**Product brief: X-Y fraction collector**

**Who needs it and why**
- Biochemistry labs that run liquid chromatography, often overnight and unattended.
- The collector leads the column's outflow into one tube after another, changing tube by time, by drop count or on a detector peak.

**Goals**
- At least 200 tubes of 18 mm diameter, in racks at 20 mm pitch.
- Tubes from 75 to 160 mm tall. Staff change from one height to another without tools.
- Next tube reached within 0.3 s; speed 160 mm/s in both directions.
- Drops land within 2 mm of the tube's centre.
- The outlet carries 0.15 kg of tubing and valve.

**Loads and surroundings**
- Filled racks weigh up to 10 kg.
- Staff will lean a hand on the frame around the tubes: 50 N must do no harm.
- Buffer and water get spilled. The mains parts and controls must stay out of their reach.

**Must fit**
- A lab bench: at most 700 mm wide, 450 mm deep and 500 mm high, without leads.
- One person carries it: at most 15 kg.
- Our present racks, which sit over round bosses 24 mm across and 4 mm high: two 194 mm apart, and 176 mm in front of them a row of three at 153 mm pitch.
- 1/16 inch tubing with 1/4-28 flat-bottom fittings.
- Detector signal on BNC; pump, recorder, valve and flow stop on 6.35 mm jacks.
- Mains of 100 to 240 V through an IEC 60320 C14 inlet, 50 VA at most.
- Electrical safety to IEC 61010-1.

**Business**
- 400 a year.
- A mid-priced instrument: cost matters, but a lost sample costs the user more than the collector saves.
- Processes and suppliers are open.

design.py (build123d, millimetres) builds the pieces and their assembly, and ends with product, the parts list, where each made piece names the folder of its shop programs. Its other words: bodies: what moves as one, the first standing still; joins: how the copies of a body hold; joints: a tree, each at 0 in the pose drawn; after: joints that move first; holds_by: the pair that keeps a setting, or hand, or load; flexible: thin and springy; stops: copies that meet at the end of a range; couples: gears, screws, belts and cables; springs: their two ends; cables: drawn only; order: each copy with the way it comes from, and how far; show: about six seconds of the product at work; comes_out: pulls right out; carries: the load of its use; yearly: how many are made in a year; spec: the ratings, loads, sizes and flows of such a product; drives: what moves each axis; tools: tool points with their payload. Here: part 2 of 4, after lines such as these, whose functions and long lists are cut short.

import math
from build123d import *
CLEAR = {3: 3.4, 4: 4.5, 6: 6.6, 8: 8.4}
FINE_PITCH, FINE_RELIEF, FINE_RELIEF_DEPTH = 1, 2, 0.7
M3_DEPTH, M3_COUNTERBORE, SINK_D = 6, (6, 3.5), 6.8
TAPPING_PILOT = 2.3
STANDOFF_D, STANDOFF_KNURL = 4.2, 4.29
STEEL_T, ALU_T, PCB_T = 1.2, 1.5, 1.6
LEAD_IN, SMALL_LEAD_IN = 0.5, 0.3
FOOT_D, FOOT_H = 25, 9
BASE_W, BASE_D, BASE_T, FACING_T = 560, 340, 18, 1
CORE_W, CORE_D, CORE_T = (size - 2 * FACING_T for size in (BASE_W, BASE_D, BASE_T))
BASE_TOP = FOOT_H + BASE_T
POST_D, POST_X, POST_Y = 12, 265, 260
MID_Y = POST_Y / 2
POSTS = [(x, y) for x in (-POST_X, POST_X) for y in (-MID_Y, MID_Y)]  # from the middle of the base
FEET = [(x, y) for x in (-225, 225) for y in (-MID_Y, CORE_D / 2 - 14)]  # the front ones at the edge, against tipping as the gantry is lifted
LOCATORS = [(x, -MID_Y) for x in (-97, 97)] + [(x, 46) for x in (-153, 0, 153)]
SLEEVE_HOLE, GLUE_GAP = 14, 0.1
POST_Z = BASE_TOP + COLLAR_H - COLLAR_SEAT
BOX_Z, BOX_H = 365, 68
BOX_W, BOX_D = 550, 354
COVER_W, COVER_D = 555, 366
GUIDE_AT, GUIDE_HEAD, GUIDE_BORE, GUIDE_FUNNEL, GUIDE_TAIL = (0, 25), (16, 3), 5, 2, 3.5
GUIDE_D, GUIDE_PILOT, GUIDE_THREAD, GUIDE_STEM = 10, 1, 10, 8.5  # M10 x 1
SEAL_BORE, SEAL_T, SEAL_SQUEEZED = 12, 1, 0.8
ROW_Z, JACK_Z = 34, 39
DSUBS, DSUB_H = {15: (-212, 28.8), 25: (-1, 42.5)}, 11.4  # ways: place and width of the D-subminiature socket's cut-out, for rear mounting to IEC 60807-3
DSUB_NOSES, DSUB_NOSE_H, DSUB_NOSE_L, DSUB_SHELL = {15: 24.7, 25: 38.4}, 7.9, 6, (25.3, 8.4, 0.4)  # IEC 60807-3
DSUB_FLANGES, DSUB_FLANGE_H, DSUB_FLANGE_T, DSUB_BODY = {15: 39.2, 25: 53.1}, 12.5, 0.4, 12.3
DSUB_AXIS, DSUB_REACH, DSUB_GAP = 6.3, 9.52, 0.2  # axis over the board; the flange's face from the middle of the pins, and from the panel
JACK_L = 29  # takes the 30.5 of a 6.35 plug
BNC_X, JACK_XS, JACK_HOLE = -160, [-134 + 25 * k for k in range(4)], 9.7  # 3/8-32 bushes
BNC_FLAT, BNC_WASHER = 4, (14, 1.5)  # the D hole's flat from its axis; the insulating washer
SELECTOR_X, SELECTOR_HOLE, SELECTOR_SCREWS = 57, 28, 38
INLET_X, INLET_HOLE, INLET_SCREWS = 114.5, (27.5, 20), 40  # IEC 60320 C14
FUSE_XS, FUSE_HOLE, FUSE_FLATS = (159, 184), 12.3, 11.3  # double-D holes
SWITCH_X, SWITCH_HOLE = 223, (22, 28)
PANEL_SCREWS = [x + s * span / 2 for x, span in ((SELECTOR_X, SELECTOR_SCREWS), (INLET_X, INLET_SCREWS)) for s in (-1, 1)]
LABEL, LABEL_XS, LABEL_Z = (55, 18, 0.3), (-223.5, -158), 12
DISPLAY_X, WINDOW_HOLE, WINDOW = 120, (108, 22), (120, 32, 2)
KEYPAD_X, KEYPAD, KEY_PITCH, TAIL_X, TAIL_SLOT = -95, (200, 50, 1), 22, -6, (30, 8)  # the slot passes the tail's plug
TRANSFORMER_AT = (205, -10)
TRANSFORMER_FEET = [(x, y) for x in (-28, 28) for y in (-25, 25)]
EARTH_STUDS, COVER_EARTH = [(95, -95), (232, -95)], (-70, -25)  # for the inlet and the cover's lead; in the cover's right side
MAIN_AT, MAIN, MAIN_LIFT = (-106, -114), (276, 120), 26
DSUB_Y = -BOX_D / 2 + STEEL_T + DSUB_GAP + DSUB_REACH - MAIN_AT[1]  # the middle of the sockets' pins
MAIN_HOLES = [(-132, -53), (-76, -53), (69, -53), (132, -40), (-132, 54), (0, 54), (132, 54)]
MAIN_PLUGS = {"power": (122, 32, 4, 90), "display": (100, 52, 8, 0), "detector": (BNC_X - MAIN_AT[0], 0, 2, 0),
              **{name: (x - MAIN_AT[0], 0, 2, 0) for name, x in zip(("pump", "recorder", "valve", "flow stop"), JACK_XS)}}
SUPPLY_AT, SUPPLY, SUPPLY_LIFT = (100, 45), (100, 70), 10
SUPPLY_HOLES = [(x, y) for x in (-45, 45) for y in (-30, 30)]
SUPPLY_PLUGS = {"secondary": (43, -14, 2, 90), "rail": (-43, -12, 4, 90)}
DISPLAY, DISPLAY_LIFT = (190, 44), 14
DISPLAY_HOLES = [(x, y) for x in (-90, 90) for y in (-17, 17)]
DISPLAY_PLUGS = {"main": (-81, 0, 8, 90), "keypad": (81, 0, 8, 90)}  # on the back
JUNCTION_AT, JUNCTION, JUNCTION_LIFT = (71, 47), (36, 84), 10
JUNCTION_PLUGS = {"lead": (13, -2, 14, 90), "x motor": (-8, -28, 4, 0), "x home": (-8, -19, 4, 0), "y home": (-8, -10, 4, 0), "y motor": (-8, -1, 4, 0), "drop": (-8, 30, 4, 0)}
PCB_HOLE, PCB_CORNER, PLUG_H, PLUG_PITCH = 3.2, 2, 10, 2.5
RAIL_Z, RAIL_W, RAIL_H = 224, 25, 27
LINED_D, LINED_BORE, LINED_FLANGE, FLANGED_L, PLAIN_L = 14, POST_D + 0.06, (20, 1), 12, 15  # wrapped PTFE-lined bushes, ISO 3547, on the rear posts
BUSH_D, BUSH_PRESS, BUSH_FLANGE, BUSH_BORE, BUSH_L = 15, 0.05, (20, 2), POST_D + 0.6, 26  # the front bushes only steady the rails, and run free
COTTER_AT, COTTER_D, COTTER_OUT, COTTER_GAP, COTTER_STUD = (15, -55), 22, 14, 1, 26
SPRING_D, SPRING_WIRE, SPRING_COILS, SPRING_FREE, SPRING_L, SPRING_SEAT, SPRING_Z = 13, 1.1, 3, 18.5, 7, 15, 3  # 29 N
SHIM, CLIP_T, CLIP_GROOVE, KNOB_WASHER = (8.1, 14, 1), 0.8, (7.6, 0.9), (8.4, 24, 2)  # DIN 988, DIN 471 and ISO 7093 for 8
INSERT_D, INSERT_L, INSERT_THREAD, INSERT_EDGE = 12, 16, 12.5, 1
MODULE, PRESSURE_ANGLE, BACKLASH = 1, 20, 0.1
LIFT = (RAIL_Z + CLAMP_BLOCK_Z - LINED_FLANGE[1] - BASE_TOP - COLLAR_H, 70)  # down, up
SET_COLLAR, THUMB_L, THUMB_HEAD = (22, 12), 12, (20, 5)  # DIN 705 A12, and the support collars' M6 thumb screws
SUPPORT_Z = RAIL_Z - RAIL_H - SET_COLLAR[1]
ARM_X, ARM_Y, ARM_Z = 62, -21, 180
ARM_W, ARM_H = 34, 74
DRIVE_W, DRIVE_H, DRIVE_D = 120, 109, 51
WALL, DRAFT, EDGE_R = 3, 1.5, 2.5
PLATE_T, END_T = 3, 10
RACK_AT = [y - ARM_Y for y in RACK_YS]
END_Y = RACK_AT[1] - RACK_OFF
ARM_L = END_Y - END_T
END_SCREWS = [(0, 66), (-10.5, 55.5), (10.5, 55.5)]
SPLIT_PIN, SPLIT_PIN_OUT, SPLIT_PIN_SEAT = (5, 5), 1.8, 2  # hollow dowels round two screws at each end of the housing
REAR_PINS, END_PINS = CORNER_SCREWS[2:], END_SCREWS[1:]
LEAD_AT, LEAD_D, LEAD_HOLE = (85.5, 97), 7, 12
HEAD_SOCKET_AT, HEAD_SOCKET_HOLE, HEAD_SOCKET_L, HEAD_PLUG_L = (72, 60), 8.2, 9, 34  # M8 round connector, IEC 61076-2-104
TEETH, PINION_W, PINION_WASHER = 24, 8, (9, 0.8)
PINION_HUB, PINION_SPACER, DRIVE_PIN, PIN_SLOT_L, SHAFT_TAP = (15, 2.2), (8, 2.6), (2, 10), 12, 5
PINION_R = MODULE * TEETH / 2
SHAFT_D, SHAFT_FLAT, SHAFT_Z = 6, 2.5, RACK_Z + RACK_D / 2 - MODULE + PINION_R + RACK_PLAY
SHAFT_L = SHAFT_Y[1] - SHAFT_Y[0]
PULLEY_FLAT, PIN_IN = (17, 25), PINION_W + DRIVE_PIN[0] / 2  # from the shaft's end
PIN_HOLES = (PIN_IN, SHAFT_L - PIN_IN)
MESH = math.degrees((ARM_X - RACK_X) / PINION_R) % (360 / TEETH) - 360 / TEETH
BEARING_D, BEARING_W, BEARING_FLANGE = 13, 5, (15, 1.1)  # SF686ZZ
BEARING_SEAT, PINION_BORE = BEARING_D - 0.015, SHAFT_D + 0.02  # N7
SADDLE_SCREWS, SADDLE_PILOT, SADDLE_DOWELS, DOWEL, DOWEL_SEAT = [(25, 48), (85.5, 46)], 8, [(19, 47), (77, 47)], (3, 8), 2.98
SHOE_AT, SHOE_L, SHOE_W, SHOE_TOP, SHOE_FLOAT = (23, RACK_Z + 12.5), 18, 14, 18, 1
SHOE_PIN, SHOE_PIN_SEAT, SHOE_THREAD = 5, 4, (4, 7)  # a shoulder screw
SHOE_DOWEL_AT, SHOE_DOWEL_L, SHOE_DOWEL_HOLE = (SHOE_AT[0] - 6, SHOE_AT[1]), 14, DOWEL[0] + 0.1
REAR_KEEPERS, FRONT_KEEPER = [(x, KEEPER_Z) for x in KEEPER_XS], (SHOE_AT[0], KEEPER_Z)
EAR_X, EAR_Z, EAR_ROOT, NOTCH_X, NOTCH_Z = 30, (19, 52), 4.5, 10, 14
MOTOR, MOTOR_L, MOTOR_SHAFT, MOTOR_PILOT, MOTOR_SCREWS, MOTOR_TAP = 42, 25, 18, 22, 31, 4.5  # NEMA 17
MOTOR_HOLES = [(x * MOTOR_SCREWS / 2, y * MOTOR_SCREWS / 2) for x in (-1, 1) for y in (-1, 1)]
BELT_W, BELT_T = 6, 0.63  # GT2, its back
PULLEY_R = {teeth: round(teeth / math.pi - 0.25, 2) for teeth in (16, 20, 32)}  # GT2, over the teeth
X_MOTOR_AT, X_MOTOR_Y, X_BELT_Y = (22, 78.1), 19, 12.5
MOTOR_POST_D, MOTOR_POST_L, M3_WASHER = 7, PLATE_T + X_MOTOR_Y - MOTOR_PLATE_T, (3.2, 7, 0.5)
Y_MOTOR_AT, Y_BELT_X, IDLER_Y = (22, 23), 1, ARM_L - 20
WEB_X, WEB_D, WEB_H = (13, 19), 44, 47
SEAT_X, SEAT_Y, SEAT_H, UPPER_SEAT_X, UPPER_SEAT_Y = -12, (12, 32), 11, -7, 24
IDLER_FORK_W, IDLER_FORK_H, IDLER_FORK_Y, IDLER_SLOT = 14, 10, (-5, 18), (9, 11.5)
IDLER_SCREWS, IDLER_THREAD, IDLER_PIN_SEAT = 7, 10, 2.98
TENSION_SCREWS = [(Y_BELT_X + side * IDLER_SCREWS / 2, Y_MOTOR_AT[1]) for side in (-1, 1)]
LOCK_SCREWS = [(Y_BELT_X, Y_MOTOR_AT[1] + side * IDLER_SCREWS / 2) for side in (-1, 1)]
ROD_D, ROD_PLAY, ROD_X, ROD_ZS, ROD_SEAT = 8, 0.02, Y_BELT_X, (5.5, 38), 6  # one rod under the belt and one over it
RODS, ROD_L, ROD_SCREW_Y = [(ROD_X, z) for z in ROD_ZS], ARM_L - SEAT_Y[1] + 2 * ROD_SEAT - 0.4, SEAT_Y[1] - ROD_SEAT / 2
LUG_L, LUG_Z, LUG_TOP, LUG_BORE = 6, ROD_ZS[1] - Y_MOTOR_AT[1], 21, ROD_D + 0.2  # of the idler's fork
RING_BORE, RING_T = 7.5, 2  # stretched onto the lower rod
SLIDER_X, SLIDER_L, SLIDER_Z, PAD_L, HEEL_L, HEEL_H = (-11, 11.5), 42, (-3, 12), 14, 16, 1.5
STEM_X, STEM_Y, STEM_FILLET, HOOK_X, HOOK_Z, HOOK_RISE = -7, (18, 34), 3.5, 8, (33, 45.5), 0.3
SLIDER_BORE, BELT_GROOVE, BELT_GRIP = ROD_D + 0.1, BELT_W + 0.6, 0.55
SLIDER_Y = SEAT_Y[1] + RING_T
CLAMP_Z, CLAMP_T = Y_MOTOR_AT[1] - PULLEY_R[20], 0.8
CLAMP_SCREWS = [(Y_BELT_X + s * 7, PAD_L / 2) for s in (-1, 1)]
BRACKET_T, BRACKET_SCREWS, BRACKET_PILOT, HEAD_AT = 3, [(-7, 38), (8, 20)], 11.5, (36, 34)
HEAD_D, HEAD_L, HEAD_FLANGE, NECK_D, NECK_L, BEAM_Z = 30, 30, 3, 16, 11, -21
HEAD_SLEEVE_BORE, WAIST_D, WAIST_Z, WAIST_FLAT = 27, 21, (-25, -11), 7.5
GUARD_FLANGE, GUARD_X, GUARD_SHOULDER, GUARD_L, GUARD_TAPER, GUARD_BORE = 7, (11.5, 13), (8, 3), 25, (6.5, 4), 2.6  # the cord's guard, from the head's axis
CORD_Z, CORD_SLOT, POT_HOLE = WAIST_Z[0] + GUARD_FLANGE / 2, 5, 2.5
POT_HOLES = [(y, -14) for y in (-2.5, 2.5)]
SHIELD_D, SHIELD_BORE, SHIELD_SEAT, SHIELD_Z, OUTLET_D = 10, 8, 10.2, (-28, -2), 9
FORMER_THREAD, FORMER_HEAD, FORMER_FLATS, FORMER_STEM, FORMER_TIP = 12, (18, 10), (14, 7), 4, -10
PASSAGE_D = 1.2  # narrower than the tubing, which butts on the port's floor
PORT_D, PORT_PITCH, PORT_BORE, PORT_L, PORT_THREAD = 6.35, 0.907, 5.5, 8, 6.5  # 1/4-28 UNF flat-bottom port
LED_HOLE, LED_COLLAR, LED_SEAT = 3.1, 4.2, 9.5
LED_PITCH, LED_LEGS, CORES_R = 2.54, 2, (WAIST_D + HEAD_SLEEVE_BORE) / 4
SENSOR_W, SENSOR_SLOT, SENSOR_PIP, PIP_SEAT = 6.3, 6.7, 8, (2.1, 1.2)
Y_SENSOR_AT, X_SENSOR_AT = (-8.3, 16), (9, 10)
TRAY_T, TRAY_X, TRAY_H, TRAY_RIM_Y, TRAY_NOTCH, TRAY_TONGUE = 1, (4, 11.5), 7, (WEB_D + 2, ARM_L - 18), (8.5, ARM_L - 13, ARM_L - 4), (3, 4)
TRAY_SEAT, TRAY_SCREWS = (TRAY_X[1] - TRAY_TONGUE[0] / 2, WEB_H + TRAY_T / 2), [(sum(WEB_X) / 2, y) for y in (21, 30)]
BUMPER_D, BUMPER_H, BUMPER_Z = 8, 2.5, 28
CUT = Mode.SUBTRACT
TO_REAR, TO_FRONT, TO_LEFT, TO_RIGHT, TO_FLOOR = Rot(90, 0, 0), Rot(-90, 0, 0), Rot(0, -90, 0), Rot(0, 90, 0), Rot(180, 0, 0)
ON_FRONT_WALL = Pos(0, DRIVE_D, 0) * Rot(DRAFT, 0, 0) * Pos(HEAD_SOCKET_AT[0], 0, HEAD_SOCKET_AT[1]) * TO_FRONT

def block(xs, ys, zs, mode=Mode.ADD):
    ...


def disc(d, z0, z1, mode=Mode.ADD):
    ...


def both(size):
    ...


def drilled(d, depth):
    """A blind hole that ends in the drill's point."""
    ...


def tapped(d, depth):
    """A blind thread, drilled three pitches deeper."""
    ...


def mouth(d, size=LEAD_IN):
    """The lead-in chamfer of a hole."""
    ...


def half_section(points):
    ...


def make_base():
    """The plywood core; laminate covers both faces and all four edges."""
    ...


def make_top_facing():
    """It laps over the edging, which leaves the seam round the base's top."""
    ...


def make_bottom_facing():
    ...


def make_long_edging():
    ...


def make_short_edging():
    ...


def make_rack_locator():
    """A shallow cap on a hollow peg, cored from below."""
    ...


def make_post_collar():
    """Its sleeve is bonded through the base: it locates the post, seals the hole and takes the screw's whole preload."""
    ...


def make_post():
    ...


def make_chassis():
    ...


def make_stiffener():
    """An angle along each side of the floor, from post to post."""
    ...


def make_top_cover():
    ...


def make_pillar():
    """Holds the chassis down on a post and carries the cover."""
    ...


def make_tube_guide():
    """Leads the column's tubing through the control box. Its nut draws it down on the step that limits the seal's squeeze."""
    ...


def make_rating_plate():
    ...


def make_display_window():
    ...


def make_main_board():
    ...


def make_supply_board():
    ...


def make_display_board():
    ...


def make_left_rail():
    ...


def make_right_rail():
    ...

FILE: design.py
def make_pinion_shaft():
    """Ties the two pinions together, so that the arm stays square; both pin holes are in one plane."""
    with BuildPart() as shaft:
        disc(SHAFT_D, 0, SHAFT_L)
        chamfer(shaft.edges().filter_by(GeomType.CIRCLE), LEAD_IN)
        block((SHAFT_FLAT, SHAFT_D), both(SHAFT_D), PULLEY_FLAT, CUT)
        with Locations(*[Pos(0, 0, z) * TO_RIGHT for z in PIN_HOLES]):
            Hole(DRIVE_PIN[0] / 2)
        with Locations(TO_FLOOR, Pos(0, 0, SHAFT_L)):
            tapped(3, SHAFT_TAP)
    return shaft.part


def involute_teeth():
    base, root, tip = PINION_R * math.cos(math.radians(PRESSURE_ANGLE)), PINION_R - 1.25 * MODULE, PINION_R + MODULE
    involute = lambda r: math.tan(math.acos(base / r)) - math.acos(base / r)
    half = lambda r: (math.pi * MODULE / 2 - BACKLASH) / 2 / PINION_R + involute(PINION_R) - involute(max(r, base))
    at = lambda r, side: (r * math.cos(half(r)), side * r * math.sin(half(r)))
    radii = [base + (tip - base) * k / 4 for k in range(5)]
    with BuildSketch() as tooth:
        with BuildLine():
            for side in (-1, 1):
                Line(at(root - 0.2, side), at(base, side))
                Spline(*[at(r, side) for r in radii])
            ThreePointArc(at(tip, -1), (tip, 0), at(tip, 1))
            Line(at(root - 0.2, -1), at(root - 0.2, 1))
        make_face()
    with BuildSketch() as wheel:
        Circle(root)
        with PolarLocations(0, TEETH):
            add(tooth.sketch)
    return wheel.sketch


def make_pinion():
    """The shaft's cross pin lies in the slot of its hub; the spacer meets only the bearing's inner ring."""
    back = -PINION_W / 2
    with BuildPart() as pinion:
        extrude(involute_teeth(), PINION_W / 2, both=True)
        for d, length in (PINION_HUB, PINION_SPACER):
            disc(d, back - length, back)
        Hole(PINION_BORE / 2)
        with Locations(Pos(0, 0, back - PINION_SPACER[1]) * TO_FLOOR):
            mouth(PINION_BORE, SMALL_LEAD_IN)
        with BuildSketch(Plane.XY.offset(back)):
            SlotOverall(PIN_SLOT_L, DRIVE_PIN[0])
        extrude(amount=-PINION_SPACER[1], mode=CUT)
    return pinion.part


def make_end_block():
    """Closes the arm and holds the rods, the front bearing and the idler; its ear carries the shoe, and the notch under it passes the home switch's lead."""
    side = ARM_W / 2
    with BuildPart() as end:
        with BuildSketch(Plane.XZ) as outline:
            Polygon((-side, 0), (side, 0), (side, NOTCH_Z), (NOTCH_X, NOTCH_Z), (NOTCH_X, EAR_Z[0]), (EAR_X, EAR_Z[0]), (EAR_X, EAR_Z[1]), (side, EAR_Z[1]), (side, ARM_H), (-side, ARM_H), align=None)
            fillet(outline.vertices().filter_by(lambda v: v.X in (NOTCH_X, EAR_X) or v.Y == ARM_H), EDGE_R - 0.1)
            fillet(outline.vertices().sort_by_distance((side, EAR_Z[1], 0))[0], EAR_ROOT)
            for d, places in ((BEARING_SEAT, [(0, SHAFT_Z)]), (CLEAR[3], END_SCREWS + TENSION_SCREWS), (3, [*LOCK_SCREWS, X_SENSOR_AT, FRONT_KEEPER]), (SHOE_THREAD[0], [SHOE_AT]),
                              (DOWEL_SEAT, [SHOE_DOWEL_AT])):
                with Locations(*places):
                    Circle(d / 2, mode=CUT)
        extrude(amount=END_T)
        with Locations(Pos(0, 0, SHAFT_Z) * TO_FRONT):
            mouth(BEARING_SEAT, SMALL_LEAD_IN)
        with Locations(Pos(SHOE_AT[0], 0, SHOE_AT[1]) * TO_FRONT):
            disc(SHOE_PIN, -SHOE_PIN_SEAT, 0, CUT)
        with Locations(Pos(X_SENSOR_AT[0] - SENSOR_PIP, 0, X_SENSOR_AT[1]) * TO_FRONT):
            drilled(*PIP_SEAT)
        for d, depth, places in ((ROD_D, ROD_SEAT, RODS), (SPLIT_PIN[0], SPLIT_PIN_SEAT, END_PINS), (CLEAR[3], TRAY_TONGUE[1] + 1, [TRAY_SEAT])):
            with Locations(*[Pos(x, -END_T, z) * TO_REAR for x, z in places]):
                disc(d, -depth, 0, CUT)
                mouth(d, SMALL_LEAD_IN)
    return end.part


def make_idler_fork():
    """Two screws draw it toward the end block and tension the Y belt; two more push on it and lock it. Its lug hangs it on the upper rod."""
    with BuildPart() as fork:
        with BuildSketch() as plan:
            with Locations((0, sum(IDLER_FORK_Y) / 2)):
                Rectangle(IDLER_FORK_W, IDLER_FORK_Y[1] - IDLER_FORK_Y[0])
            RectangleRounded(IDLER_SLOT[0], 2 * IDLER_SLOT[1], 2.5, mode=CUT)
        extrude(amount=IDLER_FORK_H / 2, both=True)
        block(both(IDLER_FORK_W), (IDLER_FORK_Y[1] - LUG_L, IDLER_FORK_Y[1]), (0, LUG_TOP))
        with Locations(Pos(0, 0, LUG_Z) * TO_FRONT):
            Hole(LUG_BORE / 2)
        with Locations(TO_RIGHT):
            Hole(IDLER_PIN_SEAT / 2)
        with Locations(*[Pos(x, IDLER_FORK_Y[1], 0) * TO_FRONT for x in both(IDLER_SCREWS)]):
            tapped(3, IDLER_THREAD)
    return fork.part


def make_guide_rod():
    """Hardened and ground. The two stand as far apart as the head is beside them, so that it gives 0.1 under its rated load."""
    with BuildPart() as rod:
        disc(ROD_D - ROD_PLAY, 0, ROD_L)
        chamfer(rod.edges().filter_by(GeomType.CIRCLE), LEAD_IN)
    return rod.part


def make_cable_tray():
    """An angle from the drive frame to the end block. The X home lead rises through its notch and is tied in it, behind the rim that keeps it off the shaft."""
    (left, right), (start, end), zs, top = TRAY_X, TRAY_RIM_Y, (WEB_H, WEB_H + TRAY_T), WEB_H + TRAY_H
    flat, (first, last) = left + 2 * TRAY_T + 0.5, [y for _, y in TRAY_SCREWS]
    with BuildPart() as tray:
        with BuildSketch(Plane.XZ.offset(-start)) as angle:
            Polygon((left, top), (left, zs[0]), (right, zs[0]), (right, zs[1]), (left + TRAY_T, zs[1]), (left + TRAY_T, top), align=None)
            for k, radius in enumerate((2 * TRAY_T, TRAY_T)):
                fillet(angle.vertices().sort_by_distance((left + k * TRAY_T, zs[k], 0))[0], radius)
        extrude(amount=start - end)
        block((flat, right), (last, ARM_L - 0.5), zs)
        block((left, flat), (end + 2, ARM_L - 0.5), zs)
        block((right, WEB_X[1] + 1), (first - 4, WEB_D), zs)
        block((TRAY_NOTCH[0], right), TRAY_NOTCH[1:], zs, CUT)
        block((right - TRAY_TONGUE[0], right), (ARM_L - 0.5, ARM_L + TRAY_TONGUE[1]), zs)
        with Locations(*TRAY_SCREWS):
            Hole(CLEAR[3] / 2)
    return tray.part


def make_slider():
    """Runs on the lower rod; its hook straddles the upper one and keeps it from rolling. The belt's ends lie in the groove of its pad, and the bracket against its heel."""
    with BuildPart() as slider:
        block(SLIDER_X, (0, SLIDER_L), SLIDER_Z)
        block(SLIDER_X, (0, HEEL_L), (SLIDER_Z[0] - HEEL_H, SLIDER_Z[0]))
        block(SLIDER_X, (0, STEM_Y[0]), (SLIDER_Z[1], CLAMP_Z))
        block((SLIDER_X[0], HOOK_X), STEM_Y, (SLIDER_Z[1], HOOK_Z[1]))
        with BuildSketch(Plane.XZ.offset(-PAD_L)) as throat:
            Polygon((STEM_X, SLIDER_Z[1]), (SLIDER_X[1], SLIDER_Z[1]), (SLIDER_X[1], HOOK_Z[0]), (STEM_X, HOOK_Z[0]), align=None)
            fillet(throat.vertices().group_by(Axis.X)[0], STEM_FILLET)
            with Locations((ROD_X, ROD_ZS[1] + HOOK_RISE)):
                Circle(SLIDER_BORE / 2)
                Rectangle(SLIDER_BORE, SLIDER_BORE, align=(Align.CENTER, Align.MAX))
        extrude(amount=PAD_L - SLIDER_L, mode=CUT)
        block([Y_BELT_X + x for x in both(BELT_GROOVE)], (0, PAD_L), (CLAMP_Z - BELT_GRIP, CLAMP_Z), CUT)
        with Locations(Pos(ROD_X, SLIDER_L, ROD_ZS[0]) * TO_FRONT):
            Hole(SLIDER_BORE / 2)
            mouth(SLIDER_BORE, SMALL_LEAD_IN)
        with Locations(*CLAMP_SCREWS):
            Hole(TAPPING_PILOT / 2)
        with Locations(*[Pos(x, y, SLIDER_Z[0]) * TO_FLOOR for x, y in BRACKET_SCREWS]):
            drilled(TAPPING_PILOT, BRACKET_PILOT)
    return slider.part


def make_belt_clamp():
    """Its slots take three teeth of each belt end; its tail is the Y home flag."""
    x = Y_SENSOR_AT[0]
    with BuildPart() as clamp:
        with BuildSketch() as plan:
            Polygon((x - 2, -9), (x + 2, -9), (x + 2, 0), (SLIDER_X[1], 0), (SLIDER_X[1], PAD_L), (x - 2, PAD_L), align=None)
            fillet(plan.vertices(), 1)
            with Locations((Y_BELT_X, PAD_L / 2)), GridLocations(0, 2, 1, 6):
                SlotOverall(BELT_W + 1.1, 1.1, mode=CUT)
            with Locations(*CLAMP_SCREWS):
                Circle(1.6, mode=CUT)
        extrude(amount=CLAMP_T)
    return clamp.part


def make_head_bracket():
    """Reaches from the slider under the arm's wall to the drop head."""
    with BuildPart() as bracket:
        with BuildSketch() as plan:
            front, right = (at + HEAD_D / 2 for at in HEAD_AT[::-1])
            Polygon((SLIDER_X[0], HEEL_L), (right, HEEL_L), (right, front), (right - HEAD_D, front), (SLIDER_X[1], SLIDER_L), (SLIDER_X[0], SLIDER_L), align=None)
            fillet(plan.vertices().group_by(Axis.X)[-1], 10)
            fillet(plan.vertices().group_by(Axis.X)[0], 2)
            with Locations(HEAD_AT):
                Circle(NECK_D / 2 + 0.15, mode=CUT)
            with Locations(*BRACKET_SCREWS):
                Circle(CLEAR[3] / 2, mode=CUT)
        extrude(amount=-BRACKET_T)
    return bracket.part


def make_head_body():
    """Holds the drop former, the glass shield and the light barrier across it. The outlet bares the shield's rim, so that a rod pushes it out; the cord's cores part on the waist's flat."""
    r, land, waist, neck, root = HEAD_D / 2, (HEAD_SLEEVE_BORE - GLUE_GAP) / 2, WAIST_D / 2, NECK_D / 2, NECK_D / 2 - FINE_RELIEF_DEPTH
    flange = [(0, -HEAD_L), (r - 2, -HEAD_L), (r, -HEAD_L + 2), (r, HEAD_FLANGE - HEAD_L), (land, HEAD_FLANGE - HEAD_L)]
    barrel = [(land, WAIST_Z[0]), (waist, WAIST_Z[0]), (waist, WAIST_Z[1]), (land, WAIST_Z[1]), (land, -LEAD_IN), (land - LEAD_IN, 0)]
    with BuildPart() as body:
        revolve(half_section(flange + barrel + [(root, 0), (root, FINE_RELIEF), (neck, FINE_RELIEF), (neck, NECK_L - FINE_RELIEF_DEPTH), (root, NECK_L), (0, NECK_L)]), Axis.Z)
        disc(FORMER_THREAD, FINE_PITCH, NECK_L, CUT)
        disc(FORMER_THREAD - FINE_PITCH, -FINE_PITCH, FINE_PITCH, CUT)
        disc(SHIELD_SEAT, SHIELD_Z[0], -FINE_PITCH, CUT)
        Hole(OUTLET_D / 2)
        block((WAIST_FLAT, r), both(HEAD_D), WAIST_Z, CUT)
        with Locations((0, 0, BEAM_Z)), Locations(TO_REAR, TO_FRONT):
            disc(LED_HOLE, 0, r, CUT)
            disc(LED_COLLAR, LED_SEAT, r, CUT)
    return body.part


def make_head_sleeve():
    """Closes the body's waist once the cord is soldered: its slot, open below, goes down over the cord's guard.
    The waist is then potted with the guard uppermost; resin goes in at one hole, and the air leaves by the other."""
    with BuildPart() as sleeve:
        disc(HEAD_D, HEAD_FLANGE - HEAD_L, -LEAD_IN)
        Hole(HEAD_SLEEVE_BORE / 2)
        with BuildSketch(Plane.YZ):
            with Locations((0, CORD_Z)):
                Circle(CORD_SLOT / 2)
                Rectangle(CORD_SLOT, HEAD_L, align=(Align.CENTER, Align.MAX))
            with Locations(*POT_HOLES):
                Circle(POT_HOLE / 2)
        extrude(amount=HEAD_D, mode=CUT)
    return sleeve.part


def make_drop_former():
    """Takes the tubing in a flat-bottom port and lets the drops go from its tip; two flats take fingers or a 14 spanner."""
    r, head, top, pilot = FORMER_THREAD / 2, FORMER_HEAD[0] / 2, NECK_L + FORMER_HEAD[1], SHIELD_D / 2
    root, relief, keeps = r - FINE_RELIEF_DEPTH, NECK_L - FINE_RELIEF, SHIELD_Z[1] + 0.1
    tip = [(0, FORMER_TIP), (1.2, FORMER_TIP), (FORMER_STEM / 2, FORMER_TIP + 3), (FORMER_STEM / 2, keeps), (pilot, keeps), (pilot, 2)]
    plug = [(r, 3), (r, relief), (root, relief), (root, NECK_L), (head - 2, NECK_L), (head, NECK_L + 2), (head, top - LEAD_IN), (head - LEAD_IN, top), (0, top)]
    with BuildPart() as former:
        revolve(half_section(tip + plug), Axis.Z)
        with PolarLocations(0, 2):
            block((FORMER_FLATS[0] / 2, head), both(2 * head), (top - FORMER_FLATS[1], top), CUT)
        disc(PORT_D, top - PORT_THREAD, top, CUT)
        disc(PORT_BORE, top - PORT_L, top, CUT)
        Hole(PASSAGE_D / 2)
    return former.part


# ---------------------------------------------------------------- standard parts
def socket(af, top, depth):
    with BuildSketch() as recess:
        RegularPolygon(af / 2, 6, major_radius=False)
    extrude(recess.sketch.moved(Pos(0, 0, top)), -depth, mode=CUT)


def cross(top):
    for xs, ys in ((both(3), both(0.7)), (both(0.7), both(3))):
        block(xs, ys, (top - 1.3, top), CUT)


def shank(d, length, top=0):
    return [(0, -length), (0.38 * d, -length), (d / 2, -length + 0.12 * d), (d / 2, top)]


def pan_screw(length):
    with BuildPart() as screw:
        revolve(half_section(shank(3, length) + [(2.8, 0), (2.8, 2.4), (0, 2.4)]), Axis.Z)
        fillet(screw.edges().group_by(Axis.Z)[-1].filter_by(GeomType.CIRCLE), 1.3)
        cross(2.4)
    return screw.part


def tapping_screw(length):
    with BuildPart() as screw:
        revolve(half_section([(0, -length), (0.3, -length), (1.45, -length + 2.3), (1.45, 0), (2.75, 0), (2.75, 2.4), (0, 2.4)]), Axis.Z)
        fillet(screw.edges().group_by(Axis.Z)[-1].filter_by(GeomType.CIRCLE), 1)
        cross(2.4)
    return screw.part


def button_screw(d, length):
    r, high, af = {3: (2.85, 1.65, 2), 6: (5.25, 3.3, 4)}[d]
    with BuildPart() as screw:
        with BuildSketch(Plane.XZ):
            with BuildLine():
                Polyline((0.42 * r, high), (0, high), *shank(d, length), (r, 0), (r, 0.15 * high))
                RadiusArc((0.42 * r, high), (r, 0.15 * high), r)
            make_face()
        revolve(axis=Axis.Z)
        socket(af, high, 0.6 * high)
    return screw.part


def mushroom_screw(length):
    r, high = 8, 4
    with BuildPart() as screw:
        with BuildSketch(Plane.XZ):
            with BuildLine():
                Polyline((0, high), *shank(8, length), (r, 0), (r, 1))
                TangentArc((0, high), (r, 1), tangent=(1, 0))
            make_face()
        revolve(axis=Axis.Z)
        block(both(2 * r), both(1.6), (high - 2, high), CUT)
    return screw.part


def thumb_screw():
    d, high = THUMB_HEAD
    with BuildPart() as screw:
        revolve(half_section(shank(6, THUMB_L) + [(d / 2, 0), (d / 2, high), (0, high)]), Axis.Z)
        with PolarLocations(d / 2 + 0.3, 18):
            disc(1.6, 0, high, CUT)
    return screw.part


def countersunk_screw(length):
    with BuildPart() as screw:
        revolve(half_section(shank(3, length, -1.86) + [(3.36, 0), (0, 0)]), Axis.Z)
        socket(2, 0, 1.2)
    return screw.part


def wood_screw():
    with BuildPart() as screw:
        revolve(half_section([(0, -16), (0.15, -16), (1.75, -11.8), (1.75, -1.75), (3.5, 0), (0, 0)]), Axis.Z)
        cross(0)
    return screw.part


def set_screw(d, length):
    with BuildPart() as screw:
        revolve(half_section(shank(d, length) + [(0, 0)]), Axis.Z)
        socket(d / 2, 0, 0.4 * length)
    return screw.part


def nut(d, af, high):
    with BuildPart() as hexagon:
        with BuildSketch():
            RegularPolygon(af / 2, 6, major_radius=False)
        extrude(amount=high)
        revolve(half_section([(d / 2, 0), (af / 2, 0), (0.6 * af, 0.1 * af), (0.6 * af, high - 0.1 * af), (af / 2, high), (d / 2, high)]), Axis.Z, mode=Mode.INTERSECT)
    return hexagon.part


def ring(bore, d, z0, z1):
    with BuildPart() as tube:
        disc(d, z0, z1)
        if bore:
            Hole(bore / 2)
    return tube.part


def revolved(points):
    with BuildPart() as part:
        revolve(half_section(points), Axis.Z)
    return part.part


def blind_standoff(length):
    r, knurl = STANDOFF_D / 2, STANDOFF_KNURL / 2
    return revolved([(0, 0), (knurl, 0), (knurl, 2), (r, 2.2), (r, length), (1.5, length), (1.5, length - 8), (0, length - 8)])


def motor_standoff():
    r, knurl, body = STANDOFF_D / 2, STANDOFF_KNURL / 2, MOTOR_POST_D / 2
    return revolved([(0, 0), (r, 0), (knurl, 0.4), (knurl, PLATE_T), (body, PLATE_T), (body, MOTOR_POST_L), (1.5, MOTOR_POST_L), (1.5, MOTOR_POST_L - 8), (0, MOTOR_POST_L - 8)])


def shoulder_screw():
    """From the end of its shoulder."""
    r, top = SHOE_PIN / 2 - 0.02, SHOE_PIN_SEAT + SHOE_W + 2 * SHOE_FLOAT
    with BuildPart() as screw:
        revolve(half_section(shank(*SHOE_THREAD) + [(r, 0), (r, top), (4.5, top), (4.5, top + 4), (0, top + 4)]), Axis.Z)
        socket(3, top + 4, 2.5)
    return screw.part


def split_pin():
    """As it sits in its hole."""
    (d, length), wall = SPLIT_PIN, 0.5
    with BuildPart() as pin:
        disc(d, 0, length)
        chamfer(pin.edges().filter_by(GeomType.CIRCLE), SMALL_LEAD_IN)
        Hole(d / 2 - wall)
        block(both(0.4), (0, d), (0, length), CUT)
    return pin.part


def circlip():
    """As it sits in its groove."""
    with BuildPart() as clip:
        with BuildSketch():
            with Locations((0, -0.3)):
                Circle(5)
            with Locations((0, 4.7)):
                RectangleRounded(5.6, 3.8, 1)
            Circle(CLIP_GROOVE[0] / 2, mode=CUT)
            Rectangle(0.8, SPRING_SEAT, align=(Align.CENTER, Align.MIN), mode=CUT)
            with Locations((-1.6, 5.3), (1.6, 5.3)):
                Circle(0.6, mode=CUT)
        extrude(amount=CLIP_T)
    return clip.part


def flanged_bush():
    r, bore, (flange, high) = LINED_D / 2 + 0.01, LINED_BORE / 2, (LINED_FLANGE[0] / 2, LINED_FLANGE[1])
    return revolved([(bore, high - FLANGED_L), (r - 0.3, high - FLANGED_L), (r, high - FLANGED_L + 0.6), (r, 0), (flange, 0), (flange, high), (bore + 0.6, high), (bore, high - 0.6)])


def plain_bush():
    r, bore = LINED_D / 2 + 0.01, LINED_BORE / 2
    return revolved([(bore, 0), (r - 0.3, 0), (r, 0.6), (r, PLAIN_L - 0.6), (r - 0.3, PLAIN_L), (bore, PLAIN_L)])


def knob_insert():  # without its knurl
    with BuildPart() as insert:
        disc(INSERT_D, 0, INSERT_L)
        fillet(insert.edges().group_by(Axis.Z)[-1], INSERT_EDGE)
        disc(8, 0, INSERT_THREAD, CUT)
    return insert.part


def o_ring():
    with BuildPart() as rubber:
        Torus((RING_BORE + RING_T) / 2, RING_T / 2)
    return rubber.part


def set_collar():
    with BuildPart() as collar:
        disc(SET_COLLAR[0], 0, SET_COLLAR[1])
        chamfer(collar.edges().filter_by(GeomType.CIRCLE), LEAD_IN)
        Hole(POST_D / 2 + 0.02)
        with Locations(Pos(0, 0, SET_COLLAR[1] / 2) * TO_FRONT):
            disc(6, 0, SET_COLLAR[0], CUT)
    return collar.part


def foot():
    return revolved([(1.9, 0), (1.9, -2.4), (3.5, -4), (4.5, -4), (4.5, -FOOT_H), (10.5, -FOOT_H), (FOOT_D / 2, 0)])


def bumper():
    return revolved([(0, 0), (0, -BUMPER_H), (3.35, -BUMPER_H), (BUMPER_D / 2, 0)])


def clinch_nut():
    return revolved([(1.5, -0.9), (2.1, -0.9), (2.1, 0), (3.15, 0), (3.15, 1.5), (1.5, 1.5)])


def clinch_stud():
    return revolved([(0, 0), (2, 0), (2, 9.5), (1.55, 10), (0, 10)])


def dress_nut():
    return revolved([(4.75, 0), (7, 0), (7, 1.5), (6, 2.5), (4.75, 2.5)])


def dowel_pin(d, length):
    return revolved([(0, 0), (0.4 * d, 0), (d / 2, 0.1 * d), (d / 2, length - 0.1 * d), (0.4 * d, length), (0, length)])


def outer_ring():
    r, flange, top = BEARING_D / 2, BEARING_FLANGE[0] / 2, BEARING_FLANGE[1]
    return revolved([(4.2, top - BEARING_W), (r, top - BEARING_W), (r, 0), (flange, 0), (flange, top), (4.2, top)])


# ---------------------------------------------------------------- bought units
def stator():
    with BuildPart() as motor:
        for zs, corner in (((-MOTOR_L, -17), 3.5), ((-17, -8), 5.5), ((-8, 0), 3.5)):
            with BuildSketch(Plane.XY.offset(zs[0])) as outline:
                Rectangle(MOTOR, MOTOR)
                chamfer(outline.vertices(), corner)
            extrude(amount=zs[1] - zs[0])
        disc(MOTOR_PILOT, 0, 2)
        disc(5.1, -MOTOR_L + 2, 2, CUT)
        with Locations(*MOTOR_HOLES):
            disc(3, -MOTOR_TAP, 0, CUT)
    return motor.part


def rotor():
    with BuildPart() as shaft:
        disc(5, -MOTOR_L + 2.1, MOTOR_SHAFT)
        block((2, 3), both(5), (3, MOTOR_SHAFT), CUT)
    return shaft.part


def pulley(teeth, bore, hub, flange=0, hub_z=-1):
    """A GT2 pulley about the belt's middle; its hub and set screw lie to the side hub_z."""
    r = PULLEY_R[teeth]
    with BuildPart() as wheel:
        with BuildSketch():
            Circle(r)
            with PolarLocations(r - 0.2, teeth):
                Circle(0.55, mode=CUT)
        extrude(amount=3.5, both=True)
        if hub:
            disc(hub, *sorted((3.5 * hub_z, 10.5 * hub_z)))
            with Locations(Pos(0, 0, 7.5 * hub_z) * TO_RIGHT):
                disc(3, 0, hub, CUT)
        for side in ((-hub_z,) if hub else (-1, 1)) if flange else ():
            disc(flange, *sorted((3.5 * side, 4.3 * side)))
        Hole(bore / 2)
    return wheel.part


def belt(r0, r1, centres):  # without its teeth
    """The back of a toothed belt round two pulleys on the x axis."""
    turn = math.asin((r0 - r1) / centres)
    with BuildPart() as loop:
        with BuildSketch():
            for more, mode in ((BELT_T, Mode.ADD), (0, CUT)):
                a, b = r0 + more, r1 + more
                touch = lambda x, r, side: (x + r * math.sin(turn), side * r * math.cos(turn))
                with BuildLine():
                    ThreePointArc(touch(0, a, 1), (-a, 0), touch(0, a, -1))
                    Line(touch(0, a, -1), touch(centres, b, -1))
                    ThreePointArc(touch(centres, b, -1), (centres + b, 0), touch(centres, b, 1))
                    Line(touch(centres, b, 1), touch(0, a, 1))
                make_face(mode=mode)
        extrude(amount=BELT_W / 2, both=True)
    return loop.part


def home_switch():
    with BuildPart() as switch:
        block(both(SENSOR_W), (-4, 4), (0, 2.5))
        block(both(SENSOR_W), (4, 15), (0, 2 * SENSOR_SLOT))
        block(both(SENSOR_W), (7, 15), (SENSOR_SLOT - 2.5, SENSOR_SLOT + 2.5), CUT)
        Hole(1.6)
        with Locations((0, SENSOR_PIP)):
            disc(2, -1, 0)
    return switch.part


def led():
    with BuildPart() as lamp:
        disc(3, 1, 5.16)
        fillet(lamp.edges().group_by(Axis.Z)[-1], 1.45)
        disc(3.8, 0, 1)
        for leg in both(LED_PITCH):
            block([leg + x for x in both(0.5)], both(0.5), (-LED_LEGS, 0))
    return lamp.part


def head_socket():
    """From the outside of the wall."""
    with BuildPart() as body:
        disc(8, -HEAD_SOCKET_L, HEAD_SOCKET_L)
        with BuildSketch():
            RegularPolygon(5.5, 6, major_radius=False)
        extrude(amount=2.5)
    return body.part


def head_plug():
    with BuildPart() as plug:
        revolve(half_section([(4, 3), (5.5, 3), (5.5, 13), (4.5, 13), (4.5, 26), (2.5, HEAD_PLUG_L), (0, HEAD_PLUG_L), (0, HEAD_SOCKET_L), (4, HEAD_SOCKET_L)]), Axis.Z)
        with PolarLocations(5.7, 12):
            disc(1.2, 3, 13, CUT)
    return plug.part


def cord_guard():
    """From the head's axis. Its flange is potted behind the sleeve; the grooved taper spreads the cord's quarter turn over a radius of 15, six diameters."""
    (inner, outer), flange, neck, bore, wall = GUARD_X, GUARD_FLANGE / 2, (CORD_SLOT - GLUE_GAP) / 2, GUARD_BORE / 2, HEAD_D / 2
    shoulder, root, tip = GUARD_SHOULDER[0] / 2, wall + GUARD_SHOULDER[1], wall + GUARD_L
    grip = [(bore, inner), (flange, inner), (flange, outer), (neck, outer), (neck, wall), (shoulder, wall), (shoulder, root)]
    with BuildPart() as guard:
        revolve(half_section(grip + [(GUARD_TAPER[0] / 2, root), (GUARD_TAPER[1] / 2, tip), (bore, tip)]), Axis.Z)
        with Locations(*[(0, 0, root + 3 * k) for k in range(1, 6)]):
            add(ring(GUARD_TAPER[1], GUARD_SHOULDER[0], 0, 1), mode=CUT)
    return guard.part

def tube_fitting():
    with BuildPart() as fitting:
        revolve(half_section([(0.85, -PORT_L), (2.6, -PORT_L), (2.6, -6), (PORT_D / 2, -6), (PORT_D / 2, 2), (4.75, 2), (4.75, 11), (0.85, 11)]), Axis.Z)
        with PolarLocations(5, 12):
            disc(1.2, 2, 11, CUT)
    return fitting.part


def connector(ways):
    """A keyed JST XH header with its plug in it."""
    length = PLUG_PITCH * ways + 2.4
    with BuildPart() as pair:
        block(both(length), both(5.8), (0, 7))
        block(both(length - 1.6), both(4.2), (7, PLUG_H))
        block(both(2), (-2.9, -2.1), (3, 7), CUT)
    return pair.part


def d_shape(plane, width, height, radius=2.5):
    with BuildSketch(plane) as outline:
        Trapezoid(width + 2 * radius * (math.tan(math.radians(50)) - 1), height, 80)
        fillet(outline.vertices(), radius)
    return outline.sketch


def dsub_socket(ways):  # without its pins and its two board locks
    """A board-mounted socket, from the face of its flange."""
    with BuildPart() as body:
        extrude(d_shape(Plane.XY.rotated((0, 0, 180)), DSUB_NOSES[ways], DSUB_NOSE_H), DSUB_NOSE_L)
        block(both(DSUB_FLANGES[ways]), both(DSUB_FLANGE_H), (-DSUB_FLANGE_T, 0))
        block(both(DSUB_FLANGES[ways]), (-DSUB_AXIS, DSUB_FLANGE_H / 2 - 1), (-DSUB_FLANGE_T - DSUB_BODY, -DSUB_FLANGE_T))
        for count, y in ((ways // 2 + 1, 1.42), (ways // 2, -1.42)):
            with Locations((0, y)), GridLocations(2.77, 0, count, 1):
                disc(1.2, 0, DSUB_NOSE_L, CUT)
    return body.part


def dsub_plug():
    """A 15 way plug in a side-entry hood; the lead leaves along x."""
    with BuildPart() as plug:
        with BuildSketch() as hood:
            Polygon((-20, 18), (-20, 4), (-17, 2), (-17, -18), (20, -18), (20, -1), (17, 2), (20, 4), (20, 18), align=None)
        extrude(amount=7.5, both=True)
        chamfer(plug.faces().filter_by(Axis.Z).edges(), 0.8)
        with Locations(Pos(20, -10, 0) * TO_RIGHT):
            disc(11, 0, 4)
            disc(LEAD_D + 0.2, -10, 4, CUT)
    return plug.part


def dsub_shell():
    with BuildPart() as shell:
        width, height, wall = DSUB_SHELL
        extrude(d_shape(Plane.XZ.offset(-18), width + 2 * wall, height + 2 * wall, 3), -DSUB_NOSE_L)
        offset(amount=-wall, openings=shell.faces().sort_by(Axis.Y)[-1])
        for count, z in ((8, -1.42), (7, 1.42)):
            with Locations(Pos(0, 18, z) * TO_FRONT), GridLocations(2.77, 0, count, 1):
                disc(1, 0, 5.5)
    return shell.part


def tab(x, y, z, length=8):
    block((x - 2.4, x + 2.4), (y - 0.4, y + 0.4), (z - length, z))


def bnc_socket():
    with BuildPart() as bnc:
        revolve(half_section([(0, -16), (1, -16), (1, -10), (4.75, -10), (4.75, BNC_WASHER[1]), (6.3, BNC_WASHER[1]), (6.3, 3), (5.5, 3), (5.5, 6), (4.8, 6), (4.8, 15), (4.1, 15), (4.1, 8), (2.3, 8), (2.3, 13), (0.7, 13), (0.7, 9), (0, 9)]), Axis.Z)
        block(both(JACK_HOLE), (BNC_FLAT - 0.1, JACK_HOLE), (-10, 0), CUT)
        with Locations((0, 0, 11)), Locations(TO_LEFT, TO_RIGHT):
            disc(2, 4.3, 5.6)
    return bnc.part


def jack_socket():
    with BuildPart() as jack:
        disc(9.5, -STEEL_T, 2.5)
        block(both(15), both(15), (-JACK_L, -STEEL_T))
        disc(6.4, 0.8 - JACK_L, 2.5, CUT)
        for y in (-1.2, 1.2):
            tab(0, y, -JACK_L, 4)
    return jack.part


def voltage_selector():
    with BuildPart() as selector:
        with BuildSketch():
            Circle(18)
            with Locations(*[(x, 0) for x in both(SELECTOR_SCREWS)]):
                Circle(5.5)
            make_hull()
        extrude(amount=3)
        disc(SELECTOR_HOLE - 0.4, -17, 4.5)
        disc(13, 3.5, 4.5, CUT)
        block(both(11), both(1.5), (1.5, 4.5), CUT)
        with PolarLocations(8, 1, start_angle=15):
            disc(1.8, 4.1, 4.5, CUT)
        with Locations(*[(x, 0, 3) for x in both(SELECTOR_SCREWS)]):
            CounterSinkHole(CLEAR[3] / 2, SINK_D / 2, counter_sink_angle=90)
        tab(0, 9, -17)
        for y in (-2, -4, -6, -8, -10):
            tab(0, y, -17)
    return selector.part


def mains_inlet():
    with BuildPart() as inlet:
        with BuildSketch() as flange:
            Polygon((-26.5, 0), (-14, -11.5), (14, -11.5), (26.5, 0), (14, 11.5), (-14, 11.5), align=None)
            fillet(flange.vertices(), 4)
        extrude(amount=3)
        with BuildSketch():
            RectangleRounded(INLET_HOLE[0] - 0.4, INLET_HOLE[1] - 0.4, 2)
        extrude(amount=-17)
        with BuildSketch(Plane.XY.offset(3)) as mouth_:
            Rectangle(24.5, 16.5)
            chamfer(mouth_.vertices().group_by(Axis.Y)[-1], 4.5)
        extrude(amount=-17, mode=CUT)
        for x, y in ((-7, -2), (7, -2), (0, 2)):
            block((x - 1, x + 1), (y - 2, y + 2), (-14, 1))
            tab(x, y, -17)
        with Locations(*[(x, 0, 3) for x in both(INLET_SCREWS)]):
            CounterSinkHole(CLEAR[3] / 2, SINK_D / 2, counter_sink_angle=90)
    return inlet.part


def fuse_holder():
    with BuildPart() as holder:
        revolve(half_section([(0, -30), (3.5, -30), (3.5, -22), (6, -22), (6, 0), (8, 0), (8, 3), (7.5, 3.5), (5.5, 3.5), (5.5, 5.5), (5, 6), (0, 6)]), Axis.Z)
        block(both(9), both(1.2), (4.5, 6), CUT)
        with PolarLocations(0, 2):
            block((FUSE_FLATS / 2 - 0.15, FUSE_HOLE), both(FUSE_HOLE), (-22, 0), CUT)
        tab(0, 0, -30)
        tab(0, 4.8, -22)
    return holder.part


def mains_switch():
    wide, high = SWITCH_HOLE[0] - 0.4, SWITCH_HOLE[1] - 0.4
    with BuildPart() as switch:
        block(both(wide), both(high), (-18, 0))
        block(both(26), both(31), (0, 2))
        with BuildSketch(Plane.YZ):
            Polygon((-12, 2), (12, 2), (12, 2.6), (0, 3), (-11, 6), align=None)
            for side in (-1, 1):
                Polygon((side * high / 2, -STEEL_T - 0.05), (side * (high / 2 + 0.7), -STEEL_T - 0.05), (side * high / 2, -9), align=None)
        extrude(amount=9, both=True)
        for x in (-5, 5):
            for y in (-6, 6):
                tab(x, y, -18)
    return switch.part


def transformer():
    with BuildPart() as core:
        block(both(66), both(60), (0, 1.5))
        block(both(66), both(36), (1.5, 56.5))
        with BuildSketch(Plane.XY.offset(12.5)):
            RectangleRounded(43, 60, 9)
        extrude(amount=33)
        for ys in ((-30, -22), (22, 30)):
            block(both(40), ys, (45.5, 49))
        with Locations(*TRANSFORMER_FEET):
            disc(CLEAR[4], 0, 1.5, CUT)
    return core.part


def keypad():
    with BuildPart() as foil:
        with BuildSketch():
            RectangleRounded(*KEYPAD[:2], 3)
        extrude(amount=KEYPAD[2])
        with BuildSketch(Plane.XY.offset(KEYPAD[2])):
            with GridLocations(KEY_PITCH, KEY_PITCH, 8, 2):
                RectangleRounded(16, 16, 2)
        extrude(amount=0.5)
    return foil.part


def earth_tag():
    with BuildPart() as tag:
        disc(8, 0, 0.8)
        block(both(4), (-14, 0), (0, 0.8))
        block(both(4), (-16, -9), (0, 4))
        Hole(2.15)
    return tag.part


def cable_bush():
    """A strain relief that snaps into the rear plate and grips the lead."""
    r, bore = LEAD_HOLE / 2 - 0.05, LEAD_D / 2 + 0.1
    return revolved([(bore, -PLATE_T - 4), (r - 0.8, -PLATE_T - 4), (r + 0.45, -PLATE_T - 0.05), (r, -PLATE_T - 0.05), (r, 0), (7, 0), (7, 4), (6, 5), (bore, 5)])


# ---------------------------------------------------------------- places
BENCH = Pos(0, MID_Y, 0)
BOX = BENCH * Pos(0, 0, BOX_Z)
FLOOR = BOX * Pos(0, 0, STEEL_T)
RAILS = {side: Pos(side * POST_X, 0, RAIL_Z) for side in (-1, 1)}
OUTWARD = {-1: TO_LEFT, 1: TO_RIGHT}
COTTERS = [RAILS[side] * Pos(0, *COTTER_AT) * OUTWARD[side] for side in (-1, 1)]
KNOB_SEAT = COTTER_OUT + KNOB_WASHER[2]
SUPPORTS = [Pos(side * POST_X, POST_Y, SUPPORT_Z) * Rot(0, 0, -90 * side) for side in (-1, 1)]
THUMB_SCREWS = [at * Pos(0, POST_D / 2 + THUMB_L, SET_COLLAR[1] / 2) * TO_FRONT for at in SUPPORTS]
TRAVERSE = Pos(ARM_X, ARM_Y, ARM_Z)
SHAFT = TRAVERSE * Pos(0, 0, SHAFT_Z) * Rot(0, MESH, 0)
PINIONS = [SHAFT * Pos(0, RACK_AT[0], 0) * TO_REAR, SHAFT * Pos(0, RACK_AT[1], 0) * TO_FRONT]
BEARINGS = [TRAVERSE * Pos(0, -PLATE_T, SHAFT_Z) * TO_REAR, TRAVERSE * Pos(0, END_Y, SHAFT_Z) * TO_FRONT]
X_MOTOR = TRAVERSE * Pos(X_MOTOR_AT[0], X_MOTOR_Y, X_MOTOR_AT[1]) * TO_REAR
Y_MOTOR = TRAVERSE * Pos(WEB_X[1], *Y_MOTOR_AT) * TO_LEFT
X_PULLEY = X_MOTOR * Pos(0, 0, X_MOTOR_Y - X_BELT_Y)
Y_PULLEY = Y_MOTOR * Pos(0, 0, WEB_X[1] - Y_BELT_X)
SHAFT_PULLEY = SHAFT * Pos(0, X_BELT_Y, 0) * TO_REAR
X_CENTRES = Vector(X_MOTOR_AT[0], X_MOTOR_AT[1] - SHAFT_Z)
IDLER = TRAVERSE * Pos(Y_BELT_X, IDLER_Y, Y_MOTOR_AT[1])
SLIDER = TRAVERSE * Pos(0, SLIDER_Y, 0)
HEAD = SLIDER * Pos(*HEAD_AT, SLIDER_Z[0] - BRACKET_T)
OPTICS = [HEAD * Pos(0, 0, BEAM_Z) * way * Pos(0, 0, -LED_SEAT - 1) for way in (TO_FRONT, TO_REAR)]
HEAD_SOCKET = TRAVERSE * ON_FRONT_WALL
KEEPERS = [*[TRAVERSE * Pos(x, -PLATE_T, z) * TO_REAR for x, z in REAR_KEEPERS], TRAVERSE * Pos(FRONT_KEEPER[0], END_Y, FRONT_KEEPER[1]) * TO_FRONT]
Y_SENSOR = TRAVERSE * Pos(*Y_SENSOR_AT, SEAT_H)
X_SENSOR = TRAVERSE * Pos(X_SENSOR_AT[0], END_Y, X_SENSOR_AT[1]) * TO_FRONT * Rot(0, 0, 90)
MAIN_PCB = BOX * Pos(*MAIN_AT, MAIN_LIFT)
SOCKETS = {ways: MAIN_PCB * Pos(x - MAIN_AT[0], DSUB_Y - DSUB_REACH, PCB_T + DSUB_AXIS) * TO_REAR for ways, (x, _) in DSUBS.items()}
SUPPLY_PCB = BOX * Pos(*SUPPLY_AT, SUPPLY_LIFT)
JUNCTION_PCB = TRAVERSE * Pos(JUNCTION_AT[0], JUNCTION_LIFT - PLATE_T, JUNCTION_AT[1]) * TO_FRONT
TRANSFORMER = FLOOR * Pos(*TRANSFORMER_AT)
EARTHS = [*[FLOOR * Pos(*at) for at in EARTH_STUDS], BOX * Pos(COVER_W / 2 - ALU_T, 0, BOX_H) * Pos(0, *COVER_EARTH) * TO_LEFT]
BUMPERS = [TRAVERSE * Pos(-ARM_W / 2, ARM_L - 30, 0) * Rot(0, DRAFT, 0) * Pos(0, 0, BUMPER_Z) * TO_RIGHT,
           TRAVERSE * Pos(DRIVE_W - ARM_W / 2, DRIVE_D / 2, 0) * Rot(0, -DRAFT, 0) * Pos(0, 0, BUMPER_Z) * TO_LEFT]
LEAD_BUSH = TRAVERSE * Pos(LEAD_AT[0], -PLATE_T, LEAD_AT[1]) * TO_REAR
PLUG = Pos(-295, 226, BASE_TOP + 7.5) * Rot(0, 0, 42)


def rear_panel(x, z=ROW_Z):
    return BOX * Pos(x, -BOX_D / 2, z) * TO_REAR


def front_panel(x):
    return BOX * Pos(x, BOX_D / 2, ROW_Z) * TO_FRONT * Rot(0, 0, 180)


DISPLAY_PCB = front_panel(DISPLAY_X) * Pos(0, 0, -DISPLAY_LIFT - PCB_T)
CONNECTORS = {(board, name): (ways, pcb * Pos(x, y, 0) * side * Rot(0, 0, turn))
              for board, pcb, side, plugs in (("Main", MAIN_PCB, Pos(0, 0, PCB_T), MAIN_PLUGS), ("Supply", SUPPLY_PCB, Pos(0, 0, PCB_T), SUPPLY_PLUGS),
                                              ("Display", DISPLAY_PCB, TO_FLOOR, DISPLAY_PLUGS), ("Junction", JUNCTION_PCB, Pos(0, 0, PCB_T), JUNCTION_PLUGS))
              for name, (x, y, ways, turn) in plugs.items()}


def connectors(ways):
    pair = connector(ways)
    return [place * pair for count, place in CONNECTORS.values() if count == ways]


def each(part, places):
    return [place * part for place in places]


def spread(place, points, z=0, way=Pos()):
    return [place * Pos(x, y, z) * way for x, y in points]


def across(points, y, way):
    """Places on a plane across the traverse."""
    return [TRAVERSE * Pos(x, y, z) * way for x, z in points]


if __name__ == "__main__":
    walls = lambda at, sides: [RAILS[rail] * Pos(0, *at) * OUTWARD[rail * side] * Pos(0, 0, RAIL_W / 2) for rail in (-1, 1) for side in sides]
    edges = lambda across, turns: [BENCH * Rot(0, 0, turn) * Pos(0, -across / 2, FOOT_H + BASE_T / 2) * TO_REAR for turn in turns]
    stops = [Pos(side * POST_X, POST_Y, RAIL_Z + BUSH_FLANGE[1] + LIFT[1]) for side in (-1, 1)]
    m3x6, motor_body, motor_shaft, grub, switch_body, lamp = pan_screw(6), stator(), rotor(), set_screw(3, 4), home_switch(), led()
    assembly = Compound(children=[
        BENCH * Pos(0, 0, FOOT_H + FACING_T) * make_base(),  # Base-1
        BENCH * Pos(0, 0, BASE_TOP - FACING_T) * make_top_facing(),  # Top facing-1
        BENCH * Pos(0, 0, FOOT_H) * make_bottom_facing(),  # Bottom facing-1
        *each(make_long_edging(), edges(CORE_D, (0, 180))),  # Long edging
        *each(make_short_edging(), edges(CORE_W, (-90, 90))),  # Short edging
        *each(make_rack_locator(), spread(BENCH, LOCATORS, BASE_TOP)),  # Rack locator
        *each(foot(), spread(BENCH, FEET, FOOT_H)),  # Foot
        *each(wood_screw(), spread(BENCH, FEET, FOOT_H - 4, TO_FLOOR)),  # Foot screw
        *each(make_post_collar(), spread(BENCH, POSTS, BASE_TOP)),  # Post collar
        *each(make_post(), spread(BENCH, POSTS, POST_Z)),  # Post
        *each(ring(6.4, 18, 0, 1.6), spread(BENCH, POSTS, FOOT_H, TO_FLOOR)),  # Post washer
        *each(button_screw(6, 35), spread(BENCH, POSTS, FOOT_H - 1.6, TO_FLOOR)),  # Post screw
        *each(set_collar(), stops),  # Stop collar
        *each(set_screw(6, 6), [at * Pos(0, POST_D / 2 + 6, SET_COLLAR[1] / 2) * TO_FRONT for at in stops]),  # Stop collar screw
        *each(set_collar(), SUPPORTS),  # Support collar
        *each(thumb_screw(), THUMB_SCREWS),  # Thumb screw

        BOX * make_chassis(),  # Chassis-1
        *each(make_stiffener(), [FLOOR * Rot(0, 0, turn) * Pos(POST_X, 0, 0) for turn in (180, 0)]),  # Stiffener
        *each(make_pillar(), spread(BOX, POSTS, 2 * STEEL_T, Rot(0, 0, 30))),  # Pillar
        BOX * Pos(0, 0, BOX_H) * make_top_cover(),  # Top cover-1
        *each(mushroom_screw(12), spread(BOX, POSTS, BOX_H)),  # Cover screw
        BOX * Pos(*GUIDE_AT, BOX_H) * make_tube_guide(),  # Tube guide-1
        BOX * Pos(*GUIDE_AT, BOX_H + (SEAL_SQUEEZED - SEAL_T) / 2) * ring(SEAL_BORE, GUIDE_HEAD[0], 0, SEAL_T),  # Guide seal-1
        BOX * Pos(*GUIDE_AT, BOX_H - ALU_T) * TO_FLOOR * nut(GUIDE_D, 16, 5),  # Guide nut-1
        *each(make_rating_plate(), [rear_panel(x, LABEL_Z) for x in LABEL_XS]),  # Rating plate
        front_panel(DISPLAY_X) * Pos(0, 0, -STEEL_T - WINDOW[2]) * make_display_window(),  # Display window-1
        front_panel(KEYPAD_X) * keypad(),  # Keypad-1
        SOCKETS[15] * dsub_socket(15),  # Traverse socket-1
        SOCKETS[25] * dsub_socket(25),  # External socket-1
        rear_panel(BNC_X, JACK_Z) * bnc_socket(),  # Detector socket-1
        rear_panel(BNC_X, JACK_Z) * ring(JACK_HOLE, BNC_WASHER[0], 0, BNC_WASHER[1]),  # Detector washer-1
        rear_panel(BNC_X, JACK_Z) * Pos(0, 0, -STEEL_T) * TO_FLOOR * nut(9.5, 12, 3),  # Detector nut-1
        *each(jack_socket(), [rear_panel(x, JACK_Z) for x in JACK_XS]),  # Jack
        *each(dress_nut(), [rear_panel(x, JACK_Z) for x in JACK_XS]),  # Jack bezel
        rear_panel(SELECTOR_X) * voltage_selector(),  # Voltage selector-1
        rear_panel(INLET_X) * mains_inlet(),  # Mains inlet-1
        *each(clinch_nut(), [rear_panel(x) * Pos(0, 0, -STEEL_T) * TO_FLOOR for x in PANEL_SCREWS]),  # Panel nut
        *each(countersunk_screw(8), [rear_panel(x) * Pos(0, 0, 2.96) for x in PANEL_SCREWS]),  # Panel screw
        *each(fuse_holder(), [rear_panel(x) for x in FUSE_XS]),  # Fuse holder
        *each(nut(12, 18, 6), [rear_panel(x) * Pos(0, 0, -STEEL_T) * TO_FLOOR * Rot(0, 0, 30) for x in FUSE_XS]),  # Fuse holder nut
        rear_panel(SWITCH_X) * mains_switch(),  # Mains switch-1
        TRANSFORMER * transformer(),  # Transformer-1
        *each(clinch_stud(), spread(TRANSFORMER, TRANSFORMER_FEET, -STEEL_T) + [at * Pos(0, 0, -t) for at, t in zip(EARTHS, (STEEL_T, STEEL_T, ALU_T))]),  # Stud
        *each(nut(4, 7, 3.2), spread(TRANSFORMER, TRANSFORMER_FEET, 1.5) + [at * Pos(0, 0, 1.6) for at in EARTHS]),  # Stud nut
        *each(ring(4.3, 8, 0, 0.8), EARTHS),  # Earth washer
        *each(earth_tag(), [at * Pos(0, 0, 0.8) for at in EARTHS]),  # Earth tag
        MAIN_PCB * make_main_board(),  # Main board-1
        *each(ring(3, STANDOFF_D, 0, MAIN_LIFT), spread(MAIN_PCB, MAIN_HOLES, -MAIN_LIFT)),  # Main standoff
        *each(m3x6, spread(MAIN_PCB, MAIN_HOLES, PCB_T)),  # Main board screw
        SUPPLY_PCB * make_supply_board(),  # Supply board-1
        *each(ring(3, STANDOFF_D, 0, SUPPLY_LIFT), spread(SUPPLY_PCB, SUPPLY_HOLES, -SUPPLY_LIFT)),  # Supply standoff
        *each(m3x6, spread(SUPPLY_PCB, SUPPLY_HOLES, PCB_T)),  # Supply board screw
        DISPLAY_PCB * make_display_board(),  # Display board-1
        *each(ring(3, STANDOFF_D, 0, DISPLAY_LIFT), spread(DISPLAY_PCB, DISPLAY_HOLES, PCB_T + DISPLAY_LIFT, TO_FLOOR)),  # Display standoff
        *each(m3x6, spread(DISPLAY_PCB, DISPLAY_HOLES, 0, TO_FLOOR)),  # Display board screw
        *connectors(2),  # Connector 2 way
        *connectors(4),  # Connector 4 way
        *connectors(8),  # Connector 8 way
        *connectors(14),  # Connector 14 way

        RAILS[-1] * make_left_rail(),  # Left rail-1
        RAILS[1] * make_right_rail(),  # Right rail-1
